**Kick-off: solar trailer for moving electric grazing fence**

Ranchers who graze in rotation shift a temporary electric fence every few days, mostly on foot. We will build a towed trailer that carries, powers and winds in that fence, worked by one person. It sells through farm-supply dealers, so wearing parts must be sizes they stock. It is a middle-priced product, 150 a year.

- **Load:** three reels (one supplied), each for 805 m of 6.35 mm conductive rope (18 kg), 80 pigtail posts 1,067 mm long, and an earth rod that one person can drive and draw.
- **Winding:** 12 V. With all 805 m on the grass, pull at least 150 N at 0.5 m/s or more. A snag puts 40 N m on the reel. Rope must also pay out freely as the trailer moves, and wind in by hand if power fails.
- **Safety:** the rope may be live while it is wound. No shock may reach the operator.
- **Second use:** the winder must also work from a vehicle's 2 inch receiver (5/8 inch pin, 89 mm of room beyond it) and its seven-way socket.
- **Energy:** a 3 J energizer drawing 0.35 A must run for a week without sun, with all three reels wound in once.
- **Towing:** 2 inch ball, centre 340 mm up; 1,500 N pull; 25 km/h on pasture and tracks, never on public roads; 150 mm clear underneath.
- **Limits:** a 1.5 m gate, 3.3 m long, 2.3 m high in any position, 400 kg fully loaded.
- **Environment:** outdoors all year, in rain, mud and frost.

We have a general fabrication shop: welding, machining, sheet and tube work, painting. Outside suppliers cover castings, forgings, plastic and rubber moulding, plating, galvanising, springs, extrusions and circuit boards.

## Design

## What the fence asks of the trailer

A full reel weighs about 27 kg, and I rate its carrier for 30 kg. Eighty posts weigh 30 kg. Sideways, two spare reels, the posts and the panel put about 870 N m on the foot of whatever carries them, for each g.

Energy: 0.35 A × 168 h = 59 Ah for the week. Winding one reel takes about 11 minutes at 32 A, or 6 Ah, so three take 17 Ah. The total is 76 Ah. A lead-acid battery gives about 70 % at −10 °C, and a worn one about 80 % of that, so it must be rated for at least 76 / (0.7 × 0.8) = 136 Ah. I chose 150 Ah, which then gives 84 Ah; a 100 Ah battery would give 56 Ah. A 50 W panel gives 2.9 A and replaces the energizer's 8.4 Ah a day in three hours of sun.

## Where three reels, eighty posts and a winder go

| Choice | Taken | Alternative, and why it loses |
|---|---|---|
| Reels | One powered winder, two plain spare places | Three powered reels need three drives, though one person winds one rope at a time |
| Winder mount | Hitch shank, slid from behind into a receiver in the middle of the frame and pinned | Welded to the frame, it could not move to a vehicle |
| Posts | Hung by their loops on four cross tines, ten on each half | One row at 32 mm pitch is 2,560 mm long, and the gate is 1,500 |
| Panel | On a lid over the posts, opening 46° | A fixed cover could not both close the tine ends in tow and free the posts in the field |
| Laying the rope | Hand-swung guide | A screw feed needs a second drive from the reel |

One receiver tube forms the spine. The winder plugs into its rear and the drawbar into its front. A 50.8 mm mast with a 4.8 mm wall stands on it and carries the posts, lid and spare reels. At 870 N m the mast's foot sees about 77 MPa for each g, so two gussets spread that load past the foot weld. A leg on the lower rack braces the mast fore and aft.

The battery box stands ahead of the axle and the reel behind it: 44 kg × 450 mm against 27 kg × 524 mm. The difference puts about 3 kg on the ball, and the drawbar adds to it.

## Winding 805 m of rope

The core's size follows from pull and speed. A 300 W, 3,000 rpm motor gives 0.955 N m. Through a 40:1 worm at 45 % and an 18:15 chain at 97 %, that is 20 N m at 62 rpm.

| Core diameter | Pull | Speed | |
|---|---|---|---|
| 100 mm | 400 N | 0.33 m/s | too slow |
| **200 mm** | **200 N** | **0.65 m/s** | taken |
| 300 mm | 133 N | 0.98 m/s | too weak |

With 150 mm between flanges, 805 m builds up to a radius of about 281 mm, inside the 316 mm flange. The pull falls to 71 N on a full reel, when little rope is left on the grass.

The worm locks itself, so no brake is needed. Putting the reel straight on the gearbox would load its 16 mm shaft with 265 N × 240 mm = 64 N m, or 158 MPa for each g. The chain lets two flange bearings carry a separate shaft, which sees 81 MPa for each g at the bearing nearer the reel. The gearmotor slides 8 mm outward in its slots, which takes up 3 % of chain wear.

To pay out, the operator pulls one pin and slides the reel 20 mm off its drive pins. A sprung, lined plate then drags on it; with the rub of bore and thrust washer that makes an estimated 2.4 N m. A full reel, about 1.1 kg m², then slows its rope by 0.6 m/s² and overruns in a harder stop, so the drag springs must be made stronger. A crank with two pins fits the outer hub for winding by hand.

## Keeping the pulse off the operator

The reel is polyethylene, with its drum welded all round into both flanges, so no seam leads to the steel inside. A steel reel would carry the pulse to the shaft. The rope runs over an acetal roller in an acetal fork. Two parallel arms, 405 mm long, carry the fork and handlebar; their stops let the roller's middle pass the near flange's inner face by 31 mm and the far one's by 25 mm. Neither energizer terminal is bonded to the trailer.

## Running gear

Wheels are 5.30-12 on bought hubs. At 334 kg each wheel carries 1.64 kN. At the root of the 25.4 mm bearing seat, 50 mm from the wheel's middle, that is 82 N m and 51 MPa for each g. The 1,500 N tow gives only about 3 MPa across the drawbar at its pin hole, and 16 MPa where the pin bears.

## Pieces and how 150 a year are made

| Family | Material | Process, and what it asks |
|---|---|---|
| Frame, mast, drawbar, winder post, arms | S355 tube | Sawn, drilled, welded; few sections |
| Gussets, spines, brackets, chain case sides, lid, door | S235 sheet and plate | Laser cut, folded where needed; inner radius equals thickness |
| Box with its jamb, battery tray and gear plate | DC01 sheet | Laser cut, folded, welded |
| Reel shaft | 42CrMo4 | Turned from 25 mm bar, keyseated, cross drilled |
| Spindles | S355 | Turned, welded in |
| Reel flanges, 300 a year | HDPE | Rotationally moulded: hollow, 3.5 mm wall, drafted pockets; an injection tool for 632 mm discs is too much at this number |
| Reel drum | HDPE pipe | Sawn, hot-gas welded |
| Guide fork, wear plates | Acetal sheet | Milled; fork also drilled and tapped |
| Guide roller | Acetal rod | Turned |
| Earth rod | S355 | Cut, bent, threaded, galvanised |

Apart from the earth rod, welded steelwork is powder coated, with threads and bearing seats masked.

**Bought:** wheels, wheel chocks, hubs, coupler, jack, chains, gearmotor, UCFL204 bearings, ANSI 40 chain, panel, regulator, energizer, battery, gas struts, hinges, latch, pins and posts.

## Leads

The panel's lead runs down inside the mast to the box. Both positive leads are fused on the battery post, at 50 A and 15 A. The winder has one lead, with 1.2 m free, and its plug goes into the trailer's socket or a vehicle's, so two supplies are never joined. Its controller limits supply to 40 A and allows double motor current for 10 s. A vehicle's socket commonly has a 30 A fuse, so a second toggle on the controller lowers the limit to 24 A, or 28 A for those 10 s. The motor loses 84 W at 32 A and so at most 336 W at double current, which 28 A just supplies at a standstill, with nothing left for the controller's own loss; its current limit is to be settled by a hot stall test. The hold-to-run button, stop button and motor thermal switch are in series, and each drops both solenoid and controller.

The fence leads leave through glands in the door, so the fence runs with the box shut.

## Building and servicing it

1. Weld and coat the frame with its mast and racks; fit hubs and wheels.
2. Pin in the drawbar; bolt on coupler and chains, and pin on the jack.
3. Bolt down the box, then fit battery and door.
4. Build the winder on a bench and pin it into the receiver; fit the reel.
5. Hinge on the lid with its panel, connect leads, hang posts.

A reel changes by pulling pins. The chain is tightened from outside its case.

## Check against the brief

| Target | Verdict |
|---|---|
| Three reels, 80 posts | Met: one on the winder, two on the spare bar, 4 × 20 posts |
| 150 N at 0.5 m/s | Met by calculation, 200 N at 0.65 m/s on the bare core; to be tested |
| 40 N m snag | Motor gives it for 10 s, or 3 s if it stalls; shaft bending is about 190 MPa with a nearly empty reel and the rope at its far flange, against 750 MPa yield for 42CrMo4 bought quenched and tempered, but the notches at its shoulder and its disc bolt's hole are still to be added; to be tested |
| Free pay-out, hand winding | Provided; drag to be raised, then tested |
| No shock | To be tested |
| Vehicle receiver and socket | Receiver met: shank ends 75 mm past the pin, where there is room for 89 mm. Socket met by calculation on the common 30 A fuse, with the controller switched to its 24 A limit: 150 N at 0.5 m/s takes 75 W / (0.45 × 0.97 × 0.78) = 220 W, or 18 A. At 200 N the rope slows to about 0.44 m/s; to be tested |
| One week without sun | Not surely met: 76 Ah of the 84 Ah that a worn 150 Ah battery gives at −10 °C, with both factors estimated and the regulator's own draw still to be added; to be tested in frost |
| 2 inch ball at 340 mm | Met, 342 mm |
| 1,500 N tow | Met by calculation, 16 MPa where the drawbar's pin bears, against S355's yield of 355 MPa |
| 25 km/h | Not shown: shock loads on tracks, and fatigue under them at the mast's foot weld, reel shaft and spindle root, are to be worked out; then to be tested |
| 150 mm clearance | Met, 185 mm under the folded stand's pin, with the chains hooked up, the jack swung up and its crank turned clear of the ground |
| 1.5 m gate | Met, 1,346 mm over the spare bar |
| 3.3 m long, 2.3 m high | Met, about 2.95 m, and 2.00 m with the lid up |
| 400 kg loaded | About 334 kg estimated without the lifting aid; to be weighed with it |
| Earth rod by one person | Sliding captive hammer; to be tested |
| Dealer-stocked wearing parts | Met for tyres, bearings and chain; missed for the acetal guide parts, brass strut bushes, drag lining and thrust washer, which come from us. These must change to sizes dealers stock; where none fits, will the buyer have dealers stock ours? |
| Weather | To be tested |
| Middle price | Not costed; to be worked out before release |

**Trade-offs I accept:**
- I budgeted 231 kg with half a reel of rope and ten posts; the pieces add up to about 245 kg.
- The battery weighs 44 kg, so two people must fit it. Whether the buyer agrees to that is still to be asked.
- There are no road lamps, brakes, fenders or suspension, which ties it to pasture and tracks. Unhitched on a slope it could roll, so it carries two rubber wheel chocks of 1 kg each, which travel in the far side of the box.
- A full spare reel is a 27 kg lift to 938 mm, too much for one person, so work by one person is missed there. A lifting aid must take it, from the winder's shaft as well as from the ground, and also the winder, nearly 30 kg without its reel, on its way to a vehicle; its reach and its load on the trailer are to be worked out.
- Rope lies only as level as the operator guides it.
- Hoop stress in the drum, estimated at 5 MPa, needs a long test under tight rope.

I have yet to put the lifting aid, stronger drag springs and stock-size wearing parts into the model that follows. I won't release it without the first two, nor until the wearing parts are stock sizes or the buyer has agreed to have ours stocked.

design.py (build123d, millimetres) builds the pieces and their assembly, and ends with product, the parts list, where each made piece names the folder of its shop programs. Its other words: bodies: what moves as one, the first standing still; joins: how the copies of a body hold; joints: a tree, each at 0 in the pose drawn; stops: copies that meet at the end of a range; loops: pins that close a linkage; couples: gears, screws, belts and cables; followers: pushed along until they touch; springs: their two ends; cables: drawn only; order: each copy with the way it comes from, and how far; show: about six seconds of the product at work; beside: lies by the product; slings: cloth or cord fast to two bodies; digs: goes into the ground; in_place: wound, tied or threaded where it sits; carries: the load of its use; yearly: how many are made in a year; spec: the ratings, loads, sizes and flows of such a product; drives: what moves each axis; tools: tool points with their payload; unit: two parts of one bought reducer or screw. Part 1 of 6:

FILE: design.py
"""A towed solar electric-fence trailer with a 12 V rope winder and a rack for pigtail posts."""

from math import acos, atan2, cos, degrees, hypot, pi, radians, sin, sqrt, tan

from build123d import *


X, Y, Z = Vector(1, 0, 0), Vector(0, 1, 0), Vector(0, 0, 1)
SIDES = (-1, 1)  # near, far

# Stock. Square tubes are (width, wall, corner radius), round ones (diameter, wall)
TUBE = 50.8
HALF = TUBE / 2
FRAME_TUBE, MAST_TUBE, RECEIVER_TUBE, BAR_TUBE, ARM_TUBE = (TUBE, 3, 6), (TUBE, 4.8, 8), (63.5, 6, 8), (31.75, 2, 4), (25.4, 2, 4)
RACK_PIPE, SPARE_PIPE, SLEEVE_PIPE, GRIP_PIPE = (21.3, 2), (25, 3), (33.7, 4), (22.2, 2)
SHEET, TRAY, CASE, PLATE, HEAVY = 1.5, 2, 3, 5, 10  # each is bent on an inner radius of its own thickness
CENTRE_HOLE = 3.5  # depth of a 60 degree centre
CLEAR = {3: 3.4, 4: 4.5, 5: 5.5, 6: 6.6, 8: 9, 10: 11, 12: 13}
WASHER = {5: (5.3, 10, 1), 6: (6.4, 12, 1.6), 8: (8.4, 16, 1.6), 10: (10.5, 20, 2), 12: (13, 24, 2.5)}
HEX_HEAD = {6: (10, 4), 8: (13, 5.3), 10: (16, 6.4), 12: (18, 7.5)}
LOCK_NUT = {5: (8, 4.7, 6.2), 6: (10, 5.2, 7), 8: (13, 6.8, 9.2), 10: (16, 8.4, 11.4), 12: (18, 10.8, 14.4)}
ROUND_HEAD = {3: (5.6, 2.4), 4: (8, 3.1), 5: (9.5, 2.75), 6: (12, 4.6)}
CLINCH, STANDOFF_HOLE = {4: (5.4, 7.9, 2), 5: (6.4, 8.7, 2), 6: (8.7, 11, 4)}, 4.2  # self-clinching nuts: hole, body, height
BUSH = {8: (14, 2.5), 10: (16, 3), 12: (20, 3.5)}  # tube welded through a hollow section, and dressed flush, so that its bolt clamps solid steel

# Wheels: 5.30-12 tyres, five 1/2-20 studs on 114.3. Lengths run outward from the wheel's middle plane
TYRE_R, TYRE_W, WHEEL_Y = 278, 134, 580
RIM_R, RIM_LIP_R, RIM_HALF, RIM_WELL_R = 152.4, 171, 51, 133
STUD_R, STUD_D, STUDS, STUD_ANGLE, LUG_SEAT = 57.15, 12.7, 5, 97, 19
WINDOWS, WINDOW_ANGLE, TREAD_BLOCKS, SIDEWALL_RIBS = 8, 106, 60, ((184, 59), (244, 61.5))
HUB_FACE, WHEEL_DISC = 2, 4
CHOCK_L, CHOCK_H, CHOCK_TOE = 150, 100, 117  # its 45 degree face is drawn 1 clear of the tyre
HUB_IN, HUB_OUT, HUB_BORE, CUP_D = -58, 40, 50.23, 50.29  # cups, seal and cap are pressed in
TAPER_BORE, TAPER_W, TAPER_IN, TAPER_OUT = 25.4, 14.2, -50, 30  # L44643 taper roller bearings
SPINDLE_SHANK, SPINDLE_SEAL, SPINDLE_SEAT, SPINDLE_THREAD = 44.45, 38, 25.38, 20  # the shank is 1 3/4 inch bright bar; M20 x 1.5
SPINDLE_IN, SPINDLE_NECK, SPINDLE_STEP, SPINDLE_END, SPLIT_PIN_AT = -185, -64, 28, 56, 47.5

# Frame
FRAME_Z = TYRE_R + TUBE
FRAME_LOW, FRAME_TOP = FRAME_Z - HALF, FRAME_Z + HALF
RAIL_Y, RAIL_REAR, RAIL_CORNER, NOSE_ANGLE = 470, -442, 340, 45
RECEIVER_HALF = RECEIVER_TUBE[0] / 2  # both ends take a 2 inch hitch shank and a 5/8 inch pin
RECEIVER_Z, RECEIVER_REAR, RECEIVER_FRONT = FRAME_LOW + RECEIVER_HALF, 112, 915
RECEIVER_TOP = RECEIVER_Z + RECEIVER_HALF
HITCH_PIN, HITCH_HOLE, WINDER_PIN_X, DRAWBAR_PIN_X = 15.9, 16.5, 170, 876
RAIL_L, RECEIVER_L = RAIL_CORNER - RAIL_REAR, RECEIVER_FRONT - RECEIVER_REAR
DIAGONAL_L = (RAIL_Y - RECEIVER_HALF) / sin(radians(NOSE_ANGLE))
CROSS_X, CROSS_L = 300, RAIL_Y - HALF - RECEIVER_HALF
STUB_IN, PLUG_WELD_Y, PLUG_WELD = 380, 415, 14  # a plug weld through each side of the stub holds the spindle's inner end
STUB_OUT = RAIL_Y + HALF
STUB_L, STUB_PLATE_HALF, STUB_PLATE_TOP = STUB_OUT - STUB_IN, 33, FRAME_TOP - TYRE_R - 14
LOOP_ROD, LOOP_W, LOOP_H, LOOP_R, REAR_LOOP_X, FRONT_LOOP_X = 12, 115, 48, 18, -362, 742
PAD_W, PAD_L, PAD_T, PAD_YS = 32, 50, RECEIVER_TOP - FRAME_TOP, (290, 140)

# Parking stand, for when the drawbar is out
STAND_X, STAND_Z, STAND_L, STAND_DROOP, STAND_MITRE = 868, 260, 255, 4, 12
STAND_TAIL = FRAME_LOW - STAND_Z - HALF * tan(radians(STAND_MITRE))
STAND_FOOT, CHEEK_REAR, CHEEK_LOW, CHEEK_TOP = (96, 64), 834, 213, 356
STAND_PIN, PIVOT_HOLE = 10, 10.3
COATED_HOLE, WELD_PLAY = 10.6, 0.3  # laser-cut holes: for a 10 mm pin or bolt under powder coat, and round a rod that is welded in
STAND_PIN_OFF = HALF + STAND_PIN / 2
STAND_PIN_AT = (STAND_X + STAND_PIN_OFF, STAND_Z - STAND_PIN_OFF * tan(radians(45 + STAND_DROOP / 2)))
FRICTION_PAD = (30, 6)

# Drawbar, 2 inch ball coupler, chains and jack
DRAWBAR_REAR, DRAWBAR_FRONT = 660, 1795
BALL_D, BALL_X, BALL_Z, COUPLER_REAR, COUPLER_BOLT_XS = 50.8, 1903, 342, 1669, (1689, 1766)
COUPLER_HALF, COUPLER_TOP, COUPLER_TOP_HOLE_XS = HALF + 3.2, RECEIVER_Z + HALF + 3 - BALL_Z, (1702, 1778)
LEVER_AT, LEVER_L, TRIGGER_RIVET, TRIGGER_HOLE = (-46, 46), 100, (1, 34), (-11.5, 70, 5)  # the last two from the lever's pin
CHAIN_BOLT_AT, CHAIN_WIRE, CHAIN_PITCH, CHAIN_GAP, CHAIN_WASHER = (1710, 282), 6.5, 30, 10.6, (25, 10.5, 4)
JACK_X, JACK_Y, JACK_D, JACK_LOW, JACK_TOP = 1500, 94, 51, 106, 450
JACK_STUB, JACK_STUB_L, JACK_PIN_Y, JACK_WELD_ROOM, JACK_PIN_GRIP = (42.4, 4), 41, 48, 7, 57.15  # the sleeve stops clear of the stub's 4 mm fillet
JACK_UP, JACK_DOWN, JACK_LEAD, JACK_FOOT, JACK_NUT = 100, 150, 4, 6, (295, 315)
CRANK_R, CRANK_Z = 160, 504

# Mast, racks and spare-reel bar
MAST_FRONT, MAST_TOP = 330, 1510
MAST_X, MAST_REAR = MAST_FRONT - HALF, MAST_FRONT - TUBE
FOOT_GUSSET, SPINE_FOOT, SNIPE, MAST_DRAIN_X = (190, 165), 60, 14, 312  # two gussets and the low spine's leg take the rocking of the loaded mast off its foot weld
ROD_SLEEVE_Z, ROD_SLOPE, LEAD_HOLE_Z = 1190, 31, 638  # the stowed ground rod slopes through a sleeve in the mast to its hook
ROD_SLEEVE_L, ROD_SLEEVE_WAY = TUBE / cos(radians(ROD_SLOPE)), Y.rotate(Axis.X, -ROD_SLOPE)
RING_AT, RING_OD, RING_ID, RING_FOOT = (411, 1294), 88, 64, 96
TINES, TINE_PITCH, TINE_FRONT, TINE_Z, TINE_L = 4, 104, 234, 1531, 736
RUNG_FRONT, RUNG_Z, RUNG_L, RACK_BAR = 222, 613, 762, (25, 5)
TINE_XS, RUNG_XS = ([front - k * TINE_PITCH for k in range(TINES)] for front in (TINE_FRONT, RUNG_FRONT))
RACK_BAR_L = (TINES - 1) * TINE_PITCH + 28
LOCK_TAB_X, LOCK_TAB_W, PARK_AT = -70, 24, (RUNG_XS[-1] + 6, RUNG_Z + 39)
SPARE_Z, SPARE_L, COLLAR_Y, COLLAR_D, LINCH_HOLE = 938, 1340, 375, 70, 6.5
SPARE_HOLE = 25.5  # the bar slides through the mast, and its sleeves hold it
GUSSET_REACH, GUSSET_DEPTH = 315, 180
INSULATOR_T, INSULATOR_TURN, INSULATOR_GROOVES, INSULATOR_EYES = 12, 33, ((29, -98), (33, -123), (43, -150), (57, -175)), ((9, -75), (70, -210))
HOOK_ROD, HOOK_Y, HOOK_H, HOOK_LOW = 6, 352, 55, 5

# Pigtail posts: the rope twists in through the gap between the turns. Ten nest on each half of a tine, so the rack takes eighty
POST_L, POST_ROD, POST_SLEEVE, POST_LOOP_R, POST_TURN, POST_TURNS = 1067, 7, 12, 24, 19.5, 1.2
POSTS, POST_FIRST, POST_PITCH = 10, 33, 32
POST_HANG = TINE_Z + RACK_PIPE[0] / 2 - (POST_LOOP_R - POST_SLEEVE / 2 + 0.1)
POST_SWING = [-1.5, 1.3]  # the foot straddles a rung
SLEEVE_DROP, STEP_DROP, STEP_REACH, PRONG = 117, 864, 76, 70

# Lid and panel. Lengths run from the hinge pin, with the lid shut
HINGE_OFF, HINGE_W, HINGE_Y, HINGE_LEAF, HINGE_BOLT = 9, 50, 70, 2.5, (16, 22)
LID_X, LID_Z, LID_OPEN = MAST_FRONT + PLATE + HINGE_OFF, 1515, 46
LID_L, LID_W, LID_H = 457, 762, 36
LID_TOP = HINGE_OFF + LID_H
HEAD_W, HEAD_DROP, HEAD_TAB = 200, 69, (82, 42)
PANEL_L, PANEL_W, PANEL_H, PANEL_FRONT, CELLS = 567, 667, 54, 33, (9, 4)
CARRIER_L, CARRIER_H, CARRIER_FLANGE, CARRIER_NOTCH = 470, 50, 32, (48, 18)
CARRIER_X, CARRIER_BOLT_IN, CARRIER_FOOT_BOLT, CARRIER_TOP_BOLT = PANEL_FRONT - CARRIER_L / 2, 19, 150, 215
LID_LEAD_X, GROMMET_HOLE = -33, 14
STRUT_LOW, STRUT_HIGH, STRUT_D, STRUT_ROD = (297, 1329), (-68, 21), 18, 8  # two of 300 N lift with 22 N m against the open lid's 15, and with 39 against the shut lid's 32
STRUT_BUSH = (14, 18, 9, 8.3)  # journal, collar, collar's length, journal's length
STRUT_Y = HALF + STRUT_BUSH[2] + STRUT_BUSH[3] / 2
STRUT_TUBE_L, STRUT_ROD_L, STRUT_LUG = 170, 150, (12, 22)
RIB_H, RIB_XS = 20, (-385, -13)
DOUBLER_W, DOUBLER_LEG = 240, 34

# Box and door. The door's lengths run from its hinge pin, with the door shut
BOX_L, BOX_W, BOX_H, BOX_LIP, BOX_BROW = 457, 762, 457, 22, 24
BOX_REAR = MAST_FRONT + 7  # clear of the 5 mm fillet round the mast's foot
BOX_FRONT, BOX_FLOOR = BOX_REAR + BOX_L, RECEIVER_TOP + SHEET
SILL, SILL_L = (25, 10), 716
PIANO_R, PIANO_L, PIANO_SCREW_X, PIANO_LEAF = 3.5, 680, -14, 1.5
SILL_SCREW_YS, DOOR_SCREW_YS = (-300, -100, 100, 300), (-250, -50, 50, 250)
DOOR_X, DOOR_Z, DOOR_OPEN = BOX_FRONT + PIANO_R, BOX_FLOOR + SILL[1] + PIANO_R, 81
DOOR_W, DOOR_TOP, DOOR_DEEP = 712, 416, 20
DOOR_INNER = -PIANO_R - SHEET
LATCH_Z, LATCH_HOLE, LATCH_SQUARE = 372, 19, 8
CAM_HALF, CAM_REACH, CAM_WING, CAM_RAMP = 10, 42, (26, 17), 12  # the wing: its width and length
SEAL_W, SEAL_T, SEAL_SHUT = 12, 8, 5.5
JAMB_X, JAMB_HALF, JAMB_ZS = -PIANO_R - DOOR_DEEP - SEAL_SHUT, 348, (12, 405)  # its face and its window
STAY_TAB, STAY_EYE, STAY_YS = 18, 3, (JAMB_HALF - CASE, 328)  # the eyes lie on the tabs' inner faces, in the box and on the door
STAY_BOX, STAY_DOOR = (DOOR_X + JAMB_X - STAY_TAB, 667), (DOOR_INNER - STAY_TAB, 205)
ENERGIZER_AT, ENERGIZER, ENERGIZER_EAR = (-140, 315), (190, 110, 85), 106
GLAND_Z, GLAND_OFF, GLAND_THREAD = 388, 70, 16  # the fence's two leads leave through the door, higher up than the energizer
SOCKET_AT, SOCKET_BOOT, SOCKET_EAR, SOCKET_FLANGE = (-230, 420), 30, 32, 4
SWITCH_AT, SWITCH_BUSH = (700, 600), 12  # in the far wall
BATTERY, BATTERY_X = (181, 330, 255), 450  # GC12 case; it lifts out in front of the gear plate
TRAY_PLAY, TRAY_RIM = 1.5, 20
STRAP_W, STRAP_H, STRAP_BOLT_Y, STRAP_ROD_L, STRAP_ROD_TAIL = 40, 15, 182, 295, 12  # the rods have 12 of thread to spare for a taller case, and any for a lower one
STRAP_PAD, STRAP_PAD_Y, PAD_SQUEEZE = (30, 25, 3), 148, 0.5
BATTERY_TOP = BOX_FLOOR + SHEET + BATTERY[2]
STRAP_Z = BATTERY_TOP + STRAP_PAD[2] - PAD_SQUEEZE
GEAR_PLATE, GEAR_PLATE_Z = (420, 150, 18), 725
BOARD, BOARD_HOLES, BOARD_HOLE, BOARD_T, BOARD_TERMINALS, STANDOFF = (100, 70), (90, 60), 3.2, 1.6, (-28, 0, 28), 10
GEAR_AT = {"Regulator": (-130, 10), "Fuse board": (10, 10), "Isolator": (140, 10)}
GEAR_EARS = {"Regulator": (60, 0), "Isolator": (0, 38)}

# Winder. u runs up the post from the reel's axis, v square to it toward the front, and y across the trailer
REEL_X, REEL_Z, WINDER_SLOPE = -524, 772, 43
POST_Y, POST_V, POST_LOW, POST_HIGH = -302, -105, -515, 57
OFFSET_X, SHANK_FRONT = -228, WINDER_PIN_X + 75  # a vehicle's 2 inch receiver, 6 inches deep, has 89 of room beyond its pin
SHANK_L, OFFSET_L = SHANK_FRONT - OFFSET_X + HALF, -POST_Y - TUBE - PLATE
CASE_LOW, CASE_TOP, CASE_SKIRT, CASE_FLANGES, COVER_SCREW_US, COVER_SCREW_Z = -260, 64, -92, (18, 28), (36, -195, -228), 17
CASE_NEAR, CASE_FAR = POST_Y - HALF - CASE, POST_Y + HALF + CASE
SKID_POINTS, SKID_W, SKID_DRAIN = ((-122, -108), (-122, -268), (-332, -244), (-372, -192), (-350, -108)), 135, (130, 50, 8)  # the drain: along, down, diameter
SOLENOID_AT, SOLENOID_EAR = (-268, -182), 35
CONTROLLER_AT, CONTROLLER_EAR, BREAKER_AT, BREAKER_EAR = (-174, -168), 40, (-203, -228), 31  # behind the motor
FUSE_AT, CLIP_AT, CLIP_EAR = (-333, -180), (-137, -238), 16  # their screws
SUPPLY_LEAD, POST_LEAD_U, POST_LEAD_HOLE = 11, -85, 18  # the lead runs down inside the post
UCFL_BOLT, UCFL_FOOT, UCFL_H = 45, 11, 33.3  # UCFL204 flange bearings
WELD_NUT = (17, 8, 12.5, 1.2)  # DIN 929 M10: flats, height, and its collar's diameter and height
SHAFT_SEAT, SHAFT_PLAY, SHAFT_D, SHAFT_NEAR, SHAFT_FAR, SHAFT_STEP = 20, 0.02, 25, -372, 158, CASE_FAR + UCFL_H
KEY, KEY_Y, KEY_DEPTH = (6, 22), POST_Y + 9, 3.5  # DIN 6885 A
ROLLER_PITCH, ROLLER_D, TOOTH_W, MOTOR_TEETH, REEL_TEETH, CHAIN_SPAN = 12.7, 7.9, 7.2, 15, 18, 174.5  # ANSI 40
GEAR_V = -10
GEAR_U = -sqrt(CHAIN_SPAN**2 - GEAR_V**2)
GEAR_SLOT, GEAR_SLOT_OFF, PINION_HOLE = 10, -3, 72  # the gearmotor slides 2 in and 8 out, which takes up 3 % of chain wear
NUT_PLATE = (-232, -114), (-61, 53)
WORM_RATIO, WORM_OFF, GEAR_SHAFT = 40, 48, 16
MOTOR_DROOP, MOTOR_D, MOTOR_FROM, MOTOR_TO, MOTOR_Z = 31, 62, 58, 218, 52
THERMAL_SWITCH, THERMAL_LEAD_ZS = (23, 10, (174, 198)), (182, 192)  # beside the winding's end: its inner radius, width and ends
GEARBOX_R, GEARBOX_H, GEARBOX_FOOT_R, GEARBOX_FOOT_ANGLES = 50, 70, 60, (150, 230, 325)
DISC_D, DISC_Y, DISC_HUB_D, DISC_HUB_L, DISC_BOLT_Y = 218, -202, 36, 54, -216  # the rim runs 5 clear of the far guide arm and its stop pin
DRIVE_R, DRIVE_PIN, DRIVE_HOLE = 48, (12, 61), 15
HUB_PLATE_D, HUB_PLATE_T, RELEASE, REEL_PIN = 176, 3, 20, 6.35
THRUST_WASHER = (50, 26, 2)  # bonded on the far hub plate, so that it stays with its reel and the freed reel does not grind its linch pin
REEL_FLOAT = 2  # the reel can be pushed this far past its pin's hole, so every reel takes the pin
DRAG_WIRE, DRAG_D, DRAG_COILS, DRAG_FREE = 1.4, 17, 10, 80  # three of them give 135 N with the reel engaged and 82 N with it freed
DRAG_ANGLES, DRAG_SLEEVE_L, DRAG_BOLT_L = (60, 180, 300), 59, 70  # with the reel off, the drag plate stops 5 past its freed place
DRAG_LINING = (128, 112, 3)  # it brakes the freed reel by 1.7 N m, and by about 2.4 with the rub of bore and thrust washer
HAND_CRANK_R, CRANK_HOLDER, CRANK_HOLDER_AT = 230, (160, 160, 70), (665, -315)

# Reel. A flange's heights run outward from its inner face
REEL_R, REEL_FACE, REEL_GAP, REEL_WALL, REEL_BORE = 316, -134, 150, 3.5, 26
FLANGE_PARTING, CORE_DRAFT = 8, 1.5
FLANGE_T, BOSS_R, BOSS_H, POCKET_DEPTH, POCKET_DRAFT, REEL_SPOKES, REEL_ANGLE = 40, 100, 18, 20, 15, 5, 77
SKIN_TIE = 10
MOULD_VENT = (40, 8)  # radius and diameter of the hole that the mould's vent tube leaves, inside the drum
RIM_POCKET_R, RIM_RIB, BAY_CORNER, RIM_LIP, DIMPLE = 254, 34, 15, (297, 30), (226, 38)  # the low lip that closes each bay: its inner radius and its height; the dimple: radius and width
TEARDROP, OVAL_PAD, OVAL_HOLE = (135, 23, 198, 31), (124, 228, 58, 3), (172, 36)
POCKET_CORNER, POCKET_BLEND, BLEND_RUN_OUT, RIM_HOLE_R, RIM_HOLE, RIM_HOLE_ANGLE = 4, 6, 0.1, 277, 12, -72
REEL_NEAR, REEL_FAR = REEL_FACE + FLANGE_T, REEL_FACE + FLANGE_T + REEL_GAP
REEL_END_NEAR, REEL_END_FAR = REEL_FACE - BOSS_H, REEL_FAR + FLANGE_T + BOSS_H
DRUM, DRUM_SEAT, ROPE_R, ROPE_D = (200, 18.2), 5, 205, 6.35  # SDR 11 pipe: 5 MPa of hoop stress under rope wound at 200 N
DRUM_L = REEL_GAP + 2 * DRUM_SEAT
TIE_R, TIE_ROD_L, TIE_SLEEVE, ROPE_HOLE = 74, 300, (12, 1.5), (140, 18, 10)  # the hole: radius, angle, diameter
REEL_PIN_YS = [REEL_END_FAR + HUB_PLATE_T + THRUST_WASHER[2] + 3.5 + slid for slid in (0, RELEASE)]  # without the inner pin, the reel slides off the drive pins to pay out
SPARE_PIN_Y = COLLAR_Y + PLATE + REEL_END_FAR - REEL_END_NEAR + 2 * HUB_PLATE_T + THRUST_WASHER[2] + 6  # a spare reel has 3 of play between collar and linch pin
DRAG_PLATE_Y = REEL_END_NEAR - HUB_PLATE_T - DRAG_LINING[2] - HEAVY
REEL_LOCK_Y = DRAG_PLATE_Y + RELEASE - 3.5  # the inner pin then goes in here, behind the drag plate, and locks the reel 6 clear of the drive pins
DRAG_FITTED, DISC_HUB_Y = DRAG_PLATE_Y - DISC_Y - PLATE, DRAG_PLATE_Y - REEL_FLOAT - DISC_HUB_L

# Level-wind guide: a parallelogram that swings across the reel
ARM_L, ARM_END, ARM_SWING, ARM_PIVOTS = 405, 20, 14.5, ((-32, POST_Y - 68), (-18, POST_Y + 68))
ARM_STOPS, STOP_REACH, STOP_PIN, BRACKET_US = (16.5, 13), 68, (12, 32), (-56, 58)
ARM_V = POST_V - HALF + FRICTION_PAD[1] + ARM_TUBE[0] / 2
BAR_V = ARM_V - ARM_TUBE[0] / 2 - FRICTION_PAD[1] - BAR_TUBE[0] / 2
BAR_SPAN = hypot(ARM_PIVOTS[1][0] - ARM_PIVOTS[0][0], ARM_PIVOTS[1][1] - ARM_PIVOTS[0][1])
BAR_FROM, BAR_TO, GRIP_AT, BAR_LEAD_AT = -135, 450, -112, -55  # along the handlebar from the near arm's bolt
GRIP_TUBE_L, GRIP_D, GRIP_L, GRIP_SCREW_Z = 140, 34, 115, 32
KILL_AT, KILL_SWITCH, KILL_EAR = BAR_SPAN / 2, (46, 28, 16), 30  # under the handlebar, between the arms
GUIDE_AT, GUIDE_W, GUIDE_REACH, GUIDE_T, GUIDE_BOLT = 369, 92, 80, 25, 33  # its sweep is centred on the drum
GUIDE_FOOT_Z = GUIDE_T - BAR_TUBE[0] / 2  # its bolts' height, with the guide flush with the handlebar's top
GUIDE_TAP, KEEPER_TAP, TAP_ROOM = 19, 16, 3  # blind, so that solid plastic lies between the steel bolts and the rope
KEEPER = (16, 20, 4)  # width, height, corner radius
KEEPER_Z = GUIDE_T - KEEPER[1] / 2
GUIDE_SLEEVE = (10, 6.4, BAR_TUBE[0] - BAR_TUBE[1])  # keeps the guide's bolts from crushing the handlebar
GUIDE_ROLLER, GUIDE_ROLLER_AT, ROLLER_WAIST, ROLLER_RIM = (26, 30, 6.3), (52, 16), 16, (4, 11)  # the rim: its land, and the foot of its cone
ROLLER_PIN, ROLLER_PIN_HOLE, GUIDE_WINDOW = (6, 60), 5.9, GUIDE_ROLLER[1] + 1  # the pin is pressed into the fork and touches no other metal
PLUG_AT, PLUG_WAY = Vector(-676, -335, 527), Vector(0.25, -0.15, 1).normalized()

# Ground rod with its captive hammer, beside the near wheel. Heights run from the turf, with the rod driven in
ROD_AT, ROD_D, ROD_TOP, ROD_HANDLE, ROD_BEND, ROD_POINT = Vector(528, -900, 0), 12, 640, 85, 18, 20
HAMMER_PIPE, HAMMER_L, HAMMER_CAP_D, HAMMER_LOW = (70, 15), 136, 82, 222
ROD_NUT, ROD_COLLAR_D, ROD_COLLAR_Z, ROD_STEP_L = (18, 36), 26, 608, 80
SPIKE_L, SPIKE_STEP, ROD_THREAD, ROD_JOINT = 640, 610, 22, HAMMER_LOW - ROD_NUT[1] / 2  # spike and hammer shaft butt inside the coupling nut
ROD_DRIVEN = SPIKE_L - ROD_JOINT

# Catalogue sizes of bought parts
HITCH_GRIPS, CLIP_WIRE, JACK_SLEEVE = (2 * RECEIVER_HALF, 2 * (RECEIVER_HALF + PLATE)), 3, JACK_STUB[0] + 9
LINCH_RING, LINCH_WIRE, LINCH_RING_OFF, SPLIT_RING, STUD_L, JUNCTION_X, LATCH_DEEP = 19, 2.5, 4.5, 7, 24, 150, 27.4
BATTERY_POST, GEAR_UNITS = (55, 120), {"Regulator": (104, 70, 30), "Isolator": (56, 62, 36)}
ENERGIZER_SEAM, ENERGIZER_LEADS, TERMINAL_AT = 24, (-6, 4), (28, 42)
SWITCH_BODY, FUSE_BLOCK, BREAKER, CONTROLLER, CONTROLLER_STUDS = (30, 18, 24), (32, 62, 34), (48, 30, 26), (66, 56, 34), (-21, -7, 7, 21)
INSERT_SCREW_Z, SPROCKET_L, SPROCKET_SCREW_Z, SPROCKET_HUBS = 29.4, 24, 14, (48, 40)
GEARBOX_FOOT_T, GEARBOX_SCREW_R, SOLENOID_STUD, GRIP_FROM = 8, 48, (38, 34), 50


# ---------------------------------------------------------------- frames of reference

def at(point, up=Z, along=None):
    """A place: its origin, the way its z points and, where it matters, the way its x points."""
    return Plane(Vector(point), x_dir=along, z_dir=up).location


def spot(frame, *point):
    return (frame * Pos(*point)).position


def way(frame, direction):
    return spot(frame, *direction) - frame.position


def polar(radius, angle):
    return radius * cos(radians(angle)), radius * sin(radians(angle))


U = Vector(-cos(radians(WINDER_SLOPE)), 0, sin(radians(WINDER_SLOPE)))
V = Y.cross(U)
WINDER = at((REEL_X, 0, REEL_Z), Y, U)
GEARBOX = at(spot(WINDER, GEAR_U, GEAR_V, CASE_NEAR), -Y, (-cos(radians(MOTOR_DROOP)), 0, -sin(radians(MOTOR_DROOP))))
ARM_WAY = U * cos(radians(ARM_SWING)) - Y * sin(radians(ARM_SWING))
ARM_ROOTS = [spot(WINDER, u, ARM_V, y) for u, y in ARM_PIVOTS]
ARM_TIPS = [root + ARM_WAY * ARM_L for root in ARM_ROOTS]
HANDLEBAR = at(ARM_TIPS[0] + V * (BAR_V - ARM_V), ARM_TIPS[1] - ARM_TIPS[0], V)
GUIDE = HANDLEBAR * at((-GUIDE_FOOT_Z, -BAR_TUBE[0] / 2, GUIDE_AT), X, -Y)
GRIP_FOOT = spot(HANDLEBAR, BAR_TUBE[0] / 2, 0, GRIP_AT)
LID = Pos(LID_X, 0, LID_Z) * Rot(0, LID_OPEN, 0)
PANEL = LID * Pos(PANEL_FRONT - PANEL_L / 2, 0, LID_TOP + CARRIER_H)
DOOR = Pos(DOOR_X, 0, DOOR_Z) * Rot(0, DOOR_OPEN, 0)
ENERGIZER_FRAME = DOOR * at((DOOR_INNER, *ENERGIZER_AT), -X, -Y)
HAND_CRANK = at((CRANK_HOLDER_AT[0], CRANK_HOLDER_AT[1] - polar(DRIVE_R, 108)[0], BOX_FLOOR + CRANK_HOLDER[2] + PLATE), -Z, Y)
GEAR_FRAME = at((BOX_REAR + SHEET + GEAR_PLATE[2], 0, GEAR_PLATE_Z), X, Y)
WHEELS = [at((0, side * WHEEL_Y, TYRE_R), Y * side, X) for side in SIDES]
STAND = at((STAND_X, 0, STAND_Z), (cos(radians(STAND_DROOP)), 0, -sin(radians(STAND_DROOP))), (sin(radians(STAND_DROOP)), 0, cos(radians(STAND_DROOP))))
REEL_SIDES = [at((REEL_X, y, REEL_Z), Y * side, (cos(radians(REEL_ANGLE)), 0, sin(radians(REEL_ANGLE)))) for side, y in zip(SIDES, (REEL_NEAR, REEL_FAR))]
ROD = Pos(ROD_AT + Z * ROD_DRIVEN) * Rot(0, 0, -20)
STRUT_ENDS = Vector(STRUT_LOW[0], 0, STRUT_LOW[1]), spot(LID, STRUT_HIGH[0], 0, STRUT_HIGH[1])
STRUT_WAY = (STRUT_ENDS[1] - STRUT_ENDS[0]).normalized()
STRUT_OPEN, STRUT_SHUT = (STRUT_ENDS[1] - STRUT_ENDS[0]).length, hypot(LID_X + STRUT_HIGH[0] - STRUT_LOW[0], LID_Z + STRUT_HIGH[1] - STRUT_LOW[1])
STAY_ENDS = Vector(STAY_BOX[0], 0, STAY_BOX[1]), spot(DOOR, STAY_DOOR[0], 0, STAY_DOOR[1])

# Hole patterns that two pieces share
PAD_POINTS = [(RAIL_CORNER + (RAIL_Y - y) / tan(radians(NOSE_ANGLE)), side * y) for side in SIDES for y in PAD_YS]
HINGE_BOLT_YS = [side * HINGE_Y + off * HINGE_BOLT[0] for side in SIDES for off in SIDES]
CARRIER_BOLT_Y = PANEL_W / 2 - CARRIER_BOLT_IN
CARRIER_FEET = [(CARRIER_X + end * CARRIER_FOOT_BOLT, side * CARRIER_BOLT_Y) for side in SIDES for end in SIDES]
PANEL_BOLTS = [(CARRIER_X + end * CARRIER_TOP_BOLT - PANEL_FRONT + PANEL_L / 2, side * CARRIER_BOLT_Y) for side in SIDES for end in SIDES]
GEARBOX_FEET = [polar(GEARBOX_FOOT_R, angle) for angle in GEARBOX_FOOT_ANGLES]
GEARBOX_SCREWS = [polar(GEARBOX_SCREW_R, angle) for angle in (0, 55, 125, 180, 240, 300)]
STUD_POINTS = [polar(STUD_R, STUD_ANGLE + 360 * k / STUDS) for k in range(STUDS)]
GEARBOX_FEET_UV = [tuple(spot(WINDER.inverse() * GEARBOX, *foot, 0))[:2] for foot in GEARBOX_FEET]
TIE_POINTS = [polar(TIE_R, 360 * k / REEL_SPOKES) for k in range(REEL_SPOKES)]
DRIVE_POINTS = [polar(DRIVE_R, 360 * (k + 0.5) / REEL_SPOKES) for k in range(REEL_SPOKES)]
DISC_PINS = [DRIVE_POINTS[1], DRIVE_POINTS[3]]
DRAG_POINTS = [polar(DRIVE_R, angle) for angle in DRAG_ANGLES]
SKIN_TIE_POINTS = [*(polar(OVAL_HOLE[0], 360 * k / REEL_SPOKES) for k in range(REEL_SPOKES)), *(polar(DIMPLE[0], 180 * (k + 0.5) / REEL_SPOKES) for k in range(2 * REEL_SPOKES))]
FLANGE_CORES = [(REEL_BORE, [(0, 0)]), (TIE_SLEEVE[0] + 1, TIE_POINTS), (DRIVE_HOLE, DRIVE_POINTS), (SKIN_TIE, SKIN_TIE_POINTS), (RIM_HOLE, [polar(RIM_HOLE_R, RIM_HOLE_ANGLE)]),
                (ROPE_HOLE[2], [polar(*ROPE_HOLE[:2])])]  # the rope's end is knotted through the last
GEAR_SCREWS = [(GEAR_AT[unit][0] + s * dx, GEAR_AT[unit][1] + s * dy) for unit, (dx, dy) in GEAR_EARS.items() for s in SIDES]
BOARD_POINTS = [(i * BOARD_HOLES[0] / 2, j * BOARD_HOLES[1] / 2) for i in SIDES for j in SIDES]
BOARD_POSTS = [(GEAR_AT["Fuse board"][0] + x, GEAR_AT["Fuse board"][1] + y) for x, y in BOARD_POINTS]
SKID_SCREWS = [*((u + s * ear, v) for (u, v), ear in ((SOLENOID_AT, SOLENOID_EAR), (CONTROLLER_AT, CONTROLLER_EAR), (BREAKER_AT, BREAKER_EAR)) for s in SIDES), FUSE_AT, CLIP_AT]
STOP_OFFS = [Vector(STOP_REACH, (ARM_TUBE[0] + STOP_PIN[0]) / 2).rotate(Axis.Z, stop) for stop in ARM_STOPS]  # from each pivot: along u, and outward
STOP_POINTS = [(u + off.X, y + side * off.Y) for (u, y), off, side in zip(ARM_PIVOTS, STOP_OFFS, SIDES)]


def across(z, d, width, x=0):
    """A hole along y through both walls of a tube that lies along z: (mouth, way, diameter, depth)."""
    return (x, -width / 2, z), (0, 1, 0), d, width


def one_wall(z, d, section, side=1):
    """A hole along x through one wall of such a tube."""
    return (side * section[0] / 2, 0, z), (-side, 0, 0), d, section[1] + d / 3 + 1


def through(z, d, width):
    """A hole along x through both walls."""
    return (width / 2, 0, z), (-1, 0, 0), d, width


# Drilled holes, in each piece's own coordinates
STUB_HOLES = [through(PLUG_WELD_Y - STUB_IN, PLUG_WELD, TUBE)]
CROSS_HOLES = [one_wall(CROSS_L / 2, 5, FRAME_TUBE, -1)]  # weld vent
RECEIVER_HOLES = [*(across(x - RECEIVER_REAR, HITCH_HOLE, RECEIVER_TUBE[0]) for x in (WINDER_PIN_X, DRAWBAR_PIN_X)),
                  one_wall(MAST_DRAIN_X - RECEIVER_REAR, 6, RECEIVER_TUBE)]  # drains the mast
MAST_HOLES = [across(SPARE_Z - RECEIVER_TOP, SPARE_HOLE, TUBE), across(STRUT_LOW[1] - RECEIVER_TOP, BUSH[8][0], TUBE, STRUT_LOW[0] - MAST_X),
              one_wall(LEAD_HOLE_Z - RECEIVER_TOP, GROMMET_HOLE, MAST_TUBE)]  # the panel's lead
SLEEVE_HOLE = (Z * (ROD_SLEEVE_Z - RECEIVER_TOP) - ROD_SLEEVE_WAY * 40, ROD_SLEEVE_WAY, RACK_PIPE[0] + 0.2, 80)
SPARE_HOLES = [through(SPARE_L / 2 + side * SPARE_PIN_Y, LINCH_HOLE, SPARE_PIPE[0]) for side in SIDES]
STAND_HOLES = [across(0, BUSH[10][0], TUBE)]
DRAWBAR_HOLES = [across(x - DRAWBAR_REAR, d, TUBE) for x, d in ((DRAWBAR_PIN_X, HITCH_HOLE), *((x, BUSH[12][0]) for x in COUPLER_BOLT_XS))]
JACK_STUB_HOLES = [hole(JACK_PIN_Y - HALF, HITCH_HOLE, JACK_STUB[0]) for hole in (through, across)]  # the jack upright, and swung up for towing
SHANK_HOLES = [across(WINDER_PIN_X - OFFSET_X + HALF, HITCH_HOLE, TUBE)]
OFFSET_HOLES = [one_wall(OFFSET_L / 2, 5, FRAME_TUBE, -1)]  # weld vent
POST_HOLES = [one_wall(POST_LEAD_U - POST_LOW, POST_LEAD_HOLE, FRAME_TUBE, -1)]
ARM_HOLES = [through(z, BUSH[10][0], ARM_TUBE[0]) for z in (0, ARM_L)]
HANDLEBAR_HOLES = [*(through(z, BUSH[10][0], BAR_TUBE[0]) for z in (0, BAR_SPAN)), *(across(GUIDE_AT + s * GUIDE_BOLT, CLEAR[6], BAR_TUBE[0]) for s in SIDES),
                   *(((0, BAR_TUBE[0] / 2, GUIDE_AT + s * GUIDE_BOLT), (0, -1, 0), GUIDE_SLEEVE[0] + 0.5, 2 * BAR_TUBE[1]) for s in SIDES), one_wall(GRIP_AT, 16, BAR_TUBE), one_wall(BAR_LEAD_AT, GROMMET_HOLE, BAR_TUBE, -1)]
SPINDLE_HOLES = [through(SPLIT_PIN_AT, 4, SPINDLE_THREAD)]
LOCK_WAY = way(WINDER.inverse() * REEL_SIDES[0], X)  # midway between two drag springs
DISC_BOLT_WAY = LOCK_WAY.cross(Z)  # both its ends pass clear of the drag sleeves
SHAFT_HOLES = [(Z * y + out * SHAFT_D / 2, -out, d, SHAFT_D) for y, out, d in ((DISC_BOLT_Y, DISC_BOLT_WAY, 8.2), (REEL_LOCK_Y, LOCK_WAY, LINCH_HOLE), *((y, X, LINCH_HOLE) for y in REEL_PIN_YS))]
DISC_HUB_HOLES = [through(DISC_BOLT_Y - DISC_HUB_Y, 8.2, DISC_HUB_D)]
GUIDE_HOLES = [((GUIDE_ROLLER_AT[0], s * GUIDE_W / 2, GUIDE_ROLLER_AT[1]), (0, -s, 0), ROLLER_PIN_HOLE, (GUIDE_W - GUIDE_WINDOW) / 2) for s in SIDES]
KEEPER_HOLES = [through(GUIDE_W / 2 + s * GUIDE_BOLT, CLEAR[6], KEEPER[0]) for s in SIDES]
COVER_NUT_HOLES = [((u, CASE_TOP, COVER_SCREW_Z), (0, -1, 0), CLINCH[5][0], CASE) for u in COVER_SCREW_US]
FLANGE_VENT = [((MOULD_VENT[0], 0, DRUM_SEAT), (0, 0, 1), MOULD_VENT[1], REEL_WALL + 2)]
# Tapped holes: (mouth, way, thread, depth)
PAD_TAPS = [((0, PAD_T / 2, PAD_L / 2), (0, -1, 0), 8, PAD_T)]
SILL_TAPS = [((DOOR_X + PIANO_SCREW_X - BOX_FRONT + SILL[0] / 2, SILL[1] / 2, SILL_L / 2 + y), (0, -1, 0), 5, SILL[1]) for y in SILL_SCREW_YS]
HANDLEBAR_TAPS = [((-BAR_TUBE[0] / 2, 0, KILL_AT + s * KILL_EAR), (1, 0, 0), 4, BAR_TUBE[1]) for s in SIDES]
GUIDE_TAPS = [tap for s in SIDES for tap in (((0, s * GUIDE_BOLT, GUIDE_FOOT_Z), (1, 0, 0), 6, GUIDE_TAP), ((GUIDE_REACH, s * GUIDE_BOLT, KEEPER_Z), (-1, 0, 0), 6, KEEPER_TAP))]
DRAG_TAPS = [((x, y, HEAVY), (0, 0, -1), 8, HEAVY) for x, y in DRAG_POINTS]
GRIP_TUBE_TAPS = [((-GRIP_PIPE[0] / 2, 0, GRIP_SCREW_Z), (1, 0, 0), 4, GRIP_PIPE[1] + 0.5)]


# ---------------------------------------------------------------- sketches and features that many pieces use

def outline(points, radius=0, plane=Plane.XY):
    """A closed outline. A third number at a point rounds that corner; radius rounds the others."""
    with BuildSketch(plane) as sketch:
        corners = [p[:2] for p in points]
        turning = sum(a[0] * b[1] - a[1] * b[0] for a, b in zip(corners, corners[1:] + corners[:1]))
        Polygon(*(corners if turning > 0 else corners[::-1]), align=None)
        for point in points:
            if r := point[2] if len(point) > 2 else radius:
                fillet(sketch.vertices().sort_by_distance(point[:2])[0], r)
    return sketch.sketch


def fold(points, thickness, plane):
    """The section of folded sheet. points trace one face; the metal lies to the left of them."""
    path = [Vector(p) for p in points]
    legs = [(b - a).normalized() for a, b in zip(path, path[1:])]
    face, back = [], []
    for point, before, after in zip(path, legs[:1] + legs, legs + legs[-1:]):
        turn = before.cross(after).Z
        radii = (0, 0) if abs(turn) < 1e-6 else (2 * thickness, thickness) if turn > 0 else (thickness, 2 * thickness)
        other = point + Z.cross(before + after) * (thickness / (1 + before.dot(after)))
        face.append((point.X, point.Y, radii[0]))
        back.append((other.X, other.Y, radii[1]))
    return outline(face + back[::-1], plane=plane)


def side_view(y=0):
    """A sketch plane with x to the right and z up, at y; it extrudes toward -y."""
    return Plane((0, y, 0), x_dir=X, z_dir=-Y)


def end_view(x=0):
    """A sketch plane with y to the right and z up, at x; it extrudes toward +x."""
    return Plane((x, 0, 0), x_dir=Y, z_dir=X)


def peg(d, start, end, mode=Mode.ADD):
    """A round boss, or with Mode.SUBTRACT a bore, from one point to another."""
    run = Vector(end) - Vector(start)
    with Locations(at(start, run)):
        Cylinder(d / 2, run.length, align=(Align.CENTER, Align.CENTER, Align.MIN), mode=mode)


def slab(xs, ys, zs, radius=0, mode=Mode.ADD):
    """A block between two x, two y and two z, with its upright edges rounded."""
    extrude(outline([(xs[0], ys[0]), (xs[1], ys[0]), (xs[1], ys[1]), (xs[0], ys[1])], radius, Plane.XY.offset(zs[0])), zs[1] - zs[0], dir=Z, mode=mode)


def lathe(profile, mode=Mode.ADD, axis=Axis.Z):
    """A body of revolution from (radius, z) points."""
    revolve(outline(profile, plane=Plane.XZ), axis, mode=mode)


def centre_hole(end, out):
    lathe([(0, end), (CENTRE_HOLE * tan(radians(30)), end), (0, end - out * CENTRE_HOLE)], Mode.SUBTRACT)


def drill(holes):
    for mouth, direction, d, depth in holes:
        peg(d, mouth, Vector(mouth) + Vector(direction) * depth, Mode.SUBTRACT)


def pierce(points, d, zs):
    for x, y in points:
        peg(d, (x, y, zs[0]), (x, y, zs[1]), Mode.SUBTRACT)


def hexagon(flats, z):
    with BuildSketch(Plane.XY.offset(z)) as sketch:
        RegularPolygon(flats / 2, 6, major_radius=False)
    return sketch.sketch


def wire(d, points, radius):
    """Round rod along a polyline with bends of one radius."""
    with BuildPart() as rod:
        with BuildLine() as path:
            FilletPolyline(*points, radius=radius)
        with BuildSketch(Plane(points[0], z_dir=Vector(points[1]) - Vector(points[0]))):
            Circle(d / 2)
        sweep(path=path.line)
    return rod.part


def tube(section, length, holes=(), start=0, mitres=(0, 0)):
    """Square or round tube along z. A mitre leans its cut by that angle along x."""
    width, wall = section[:2]
    with BuildPart() as piece:
        with BuildSketch(Plane.XY.offset(start - width)):
            if len(section) == 3:
                RectangleRounded(width, width, section[2])
                RectangleRounded(width - 2 * wall, width - 2 * wall, section[2] - wall, mode=Mode.SUBTRACT)
            else:
                Circle(width / 2)
                Circle(width / 2 - wall, mode=Mode.SUBTRACT)
        extrude(amount=length + 2 * width)
        for z, mitre, keep in zip((start, start + length), mitres, (Keep.TOP, Keep.BOTTOM)):
            split(bisect_by=Plane((0, 0, z), z_dir=(-sin(radians(mitre)), 0, cos(radians(mitre)))), keep=keep)
        drill(holes)
    return piece.part


def flat_bar(width, thickness, length, holes=()):
    with BuildPart() as piece:
        with BuildSketch():
            Rectangle(width, thickness)
        extrude(amount=length)
        drill(holes)
    return piece.part


def ring(outer, bore, thickness):
    with BuildPart() as piece:
        with BuildSketch():
            Circle(outer / 2)
            Circle(bore / 2, mode=Mode.SUBTRACT)
        extrude(amount=thickness)
    return piece.part


def turned(profile, holes=()):
    with BuildPart() as piece:
        lathe(profile)
        drill(holes)
    return piece.part


def pivot_bush(length):
    return ring(BUSH[10][0], PIVOT_HOLE, length)


# ---------------------------------------------------------------- frame weldment

def make_side_rail():
    return tube(FRAME_TUBE, RAIL_L, mitres=(0, NOSE_ANGLE / 2))


def make_diagonal():
    return tube(FRAME_TUBE, DIAGONAL_L, mitres=(-NOSE_ANGLE / 2, 90 - NOSE_ANGLE))


def make_cross_tube():
    return tube(FRAME_TUBE, CROSS_L, CROSS_HOLES)


def make_receiver():
    return tube(RECEIVER_TUBE, RECEIVER_L, RECEIVER_HOLES)


def make_stub_tube():
    return tube(FRAME_TUBE, STUB_L, STUB_HOLES)


def make_stub_plate():
    """Origin on the wheel's axis. It shuts the stub's mouth and laps the side rail, and the spindle is welded to it all round.."""
    with BuildPart() as plate:
        slab((-STUB_PLATE_HALF, STUB_PLATE_HALF), (-STUB_PLATE_HALF, STUB_PLATE_TOP), (0, PLATE), 8)
        pierce([(0, 0)], SPINDLE_SHANK + 0.35, (0, PLATE))
    return plate.part

SPINDLE_PROFILE = [(0, SPINDLE_IN), (SPINDLE_SHANK / 2 - 1, SPINDLE_IN), (SPINDLE_SHANK / 2, SPINDLE_IN + 1), (SPINDLE_SHANK / 2, SPINDLE_NECK - 1),
                   (SPINDLE_SHANK / 2 - 1, SPINDLE_NECK), (SPINDLE_SEAL / 2, SPINDLE_NECK), (SPINDLE_SEAL / 2, TAPER_IN - 1), (SPINDLE_SEAL / 2 - 1, TAPER_IN),
                   (SPINDLE_SEAT / 2, TAPER_IN), (SPINDLE_SEAT / 2, SPINDLE_STEP - 1), (SPINDLE_SEAT / 2 - 1, SPINDLE_STEP), (SPINDLE_THREAD / 2, SPINDLE_STEP),
                   (SPINDLE_THREAD / 2, SPINDLE_END - 1.2), (SPINDLE_THREAD / 2 - 1.2, SPINDLE_END), (0, SPINDLE_END)]


def make_spindle():
    with BuildPart() as spindle:
        lathe(SPINDLE_PROFILE)
        centre_hole(SPINDLE_END, 1)
        drill(SPINDLE_HOLES)
    return spindle.part


def make_tie_loop():
    return wire(LOOP_ROD, [(-LOOP_W / 2, 0, 0), (-LOOP_W / 2, 0, -LOOP_H), (LOOP_W / 2, 0, -LOOP_H), (LOOP_W / 2, 0, 0)], LOOP_R)


def make_box_pad():
    return flat_bar(PAD_W, PAD_T, PAD_L, PAD_TAPS)


def make_stand_cheek():
    """Origin on the stand's pivot."""
    rear, front, low, top = CHEEK_REAR - STAND_X, RECEIVER_FRONT - STAND_X, CHEEK_LOW - STAND_Z, CHEEK_TOP - STAND_Z
    with BuildPart() as cheek:
        slab((rear, front), (low, top), (0, PLATE), 4)
        pierce([(0, 0), (STAND_PIN_AT[0] - STAND_X, STAND_PIN_AT[1] - STAND_Z)], COATED_HOLE, (0, PLATE))
        pierce([(DRAWBAR_PIN_X - STAND_X, RECEIVER_Z - STAND_Z)], HITCH_HOLE, (0, PLATE))
    return cheek.part


def make_mast():
    return tube(MAST_TUBE, MAST_TOP - RECEIVER_TOP, [*MAST_HOLES, SLEEVE_HOLE])


def make_rod_sleeve():
    """Leads the ground rod's point across the mast and keeps it off the panel's lead, which passes in front of it. Welded at both ends and dressed flush."""
    return tube(RACK_PIPE, ROD_SLEEVE_L, start=-ROD_SLEEVE_L / 2, mitres=(ROD_SLOPE, ROD_SLOPE))


def make_foot_gusset():
    """Origin in the corner between the mast and a cross tube."""
    reach, high = FOOT_GUSSET
    with BuildPart() as gusset:
        extrude(outline([(0, high), (0, RECEIVER_TOP - FRAME_TOP + 2 * SNIPE), (2 * SNIPE, 0), (reach, 0), (reach, 12, 5), (12, high, 5)]), PLATE)
    return gusset.part


def make_mast_bush():
    return tube(BUSH[8], TUBE)


def make_lifting_ring():
    foot = MAST_FRONT - RING_AT[0]
    with BuildPart() as plate:
        with BuildSketch() as shape:
            Circle(RING_OD / 2)
            add(outline([(foot, -RING_FOOT / 2), (0, -RING_ID / 3), (0, RING_ID / 3), (foot, RING_FOOT / 2)]))
            fillet([v for v in shape.vertices() if foot + 1 < v.X < 0], 10)
            Circle(RING_ID / 2, mode=Mode.SUBTRACT)
        extrude(amount=HEAVY)
    return plate.part


def make_head_plate():
    """Origin on the lid's hinge pin. The open lid rests on the tab between the hinges."""
    back, lean = -HINGE_OFF - PLATE, radians(LID_OPEN)
    knee = (HINGE_OFF + back * cos(lean)) / sin(lean)
    top = knee - 2 * PLATE * tan(lean / 2)
    tip = (back + HEAD_TAB[1] * sin(lean), knee + HEAD_TAB[1] * cos(lean))
    with BuildPart() as plate:
        extrude(outline([(-HEAD_W / 2, -HEAD_DROP, 8), (HEAD_W / 2, -HEAD_DROP, 8), (HEAD_W / 2, top), (-HEAD_W / 2, top)], plane=end_view(back)), PLATE, dir=X)
        extrude(fold([tip, (back, knee), (back, -HEAD_DROP)], PLATE, side_view()), HEAD_TAB[0] / 2, both=True)
        drill([((back, y, -HINGE_BOLT[1]), X, CLEAR[6], PLATE) for y in HINGE_BOLT_YS])
    return plate.part


def make_top_spine():
    """Origin on the mast's rear face, level with the tines. The shut lid lands on its shoulders, and the tab takes the lid pin or a padlock."""
    tab, lid = LOCK_TAB_X - MAST_REAR, LID_Z + LID_TOP - TRAY - TINE_Z
    rear, half = tab - 40, LOCK_TAB_W / 2
    with BuildPart() as spine:
        extrude(outline([(0, -123), (0, lid - 6), (tab + 42, lid - 6), (tab + 36, lid), (tab + half, lid), (tab + half, lid + 32, 10), (tab - half, lid + 32, 10),
                         (tab - half, lid), (rear, lid, 3), (rear, -4, 3), (rear + 22, -24, 5), (-100, -24, 20)]), HEAVY)
        pierce([(x - MAST_REAR, 0) for x in TINE_XS], RACK_PIPE[0] + WELD_PLAY, (0, HEAVY))
        pierce([(tab, lid + TRAY + COATED_HOLE / 2 + 1.5)], COATED_HOLE, (0, HEAVY))
    return spine.part


def make_low_spine():
    """Origin on the mast's rear face, level with the rungs. The lid pin parks in its tab, and its leg braces the mast on the receiver."""
    tab, half, foot = PARK_AT[0] - MAST_REAR, LOCK_TAB_W / 2, RECEIVER_TOP - RUNG_Z
    with BuildPart() as spine:
        extrude(outline([(-SNIPE, foot), (0, foot + SNIPE), (0, 26), (tab + half, 26, 3), (tab + half, 52, 10), (tab - half, 52, 10), (tab - half, 26, 3), (tab - 28, 26, 3), (tab - 28, -8, 3),
                         (tab - 10, -24, 5), (-SPINE_FOOT, -24, 20), (-SPINE_FOOT, foot)]), HEAVY)
        pierce([(x - MAST_REAR, 0) for x in RUNG_XS], RACK_PIPE[0] + WELD_PLAY, (0, HEAVY))
        pierce([(tab, PARK_AT[1] - RUNG_Z)], COATED_HOLE, (0, HEAVY))
    return spine.part


def make_tine():
    return tube(RACK_PIPE, TINE_L)


def make_rung():
    return tube(RACK_PIPE, RUNG_L)


def make_rack_bar():
    return flat_bar(*RACK_BAR, RACK_BAR_L)


def make_spare_bar():
    return tube(SPARE_PIPE, SPARE_L, SPARE_HOLES)


def make_spare_sleeve():
    """Over the spare-reel bar from the mast to a collar, and welded all round to both: a full reel bends the two by 44 MPa for each g, fore and aft."""
    return tube(SLEEVE_PIPE, COLLAR_Y - HALF)


def make_spare_collar():
    return ring(COLLAR_D, SPARE_PIPE[0] + 0.4, PLATE)


def make_spare_gusset():
    """Origin in the corner between the mast and a spare sleeve."""
    with BuildPart() as gusset:
        extrude(outline([(0, 0), (0, -GUSSET_DEPTH), (20, -GUSSET_DEPTH, 5), (GUSSET_REACH, -24, 5), (GUSSET_REACH, 0)]), PLATE)
        extrude(outline([(42, -38), (42, -124), (205, -38)], 8), PLATE, mode=Mode.SUBTRACT)
    return gusset.part


HOOK_R = (SLEEVE_PIPE[0] + HOOK_ROD) / 2


def make_rod_hook():
    """Holds the tip of the stowed ground rod."""
    with BuildPart() as hook:
        with BuildLine(Plane.XZ) as path:
            leg = Line((-HOOK_R, -HOOK_LOW), (-HOOK_R, HOOK_H - HOOK_R))
            bow = TangentArc(leg @ 1, (HOOK_R, HOOK_H - HOOK_R), tangent=leg % 1)
            Line(bow @ 1, (HOOK_R, -HOOK_LOW))
        with BuildSketch(Plane((-HOOK_R, 0, -HOOK_LOW))):
            Circle(HOOK_ROD / 2)
        sweep(path=path.line)
    return hook.part


# ---------------------------------------------------------------- stand and drawbar

def make_stand_leg():
    """The mitred tail meets the receiver when the leg is upright."""
    return tube(FRAME_TUBE, STAND_TAIL + STAND_L - PLATE, STAND_HOLES, -STAND_TAIL, (STAND_MITRE, 0))


def make_stand_bush():
    return pivot_bush(TUBE)


def make_stand_foot():
    with BuildPart() as foot:
        with BuildSketch():
            RectangleRounded(*STAND_FOOT, 6)
            Circle(4, mode=Mode.SUBTRACT)  # drain
        extrude(amount=PLATE)
    return foot.part


def make_friction_pad():
    return ring(FRICTION_PAD[0], PIVOT_HOLE, FRICTION_PAD[1])


def make_drawbar():
    return tube(FRAME_TUBE, DRAWBAR_FRONT - DRAWBAR_REAR, DRAWBAR_HOLES)
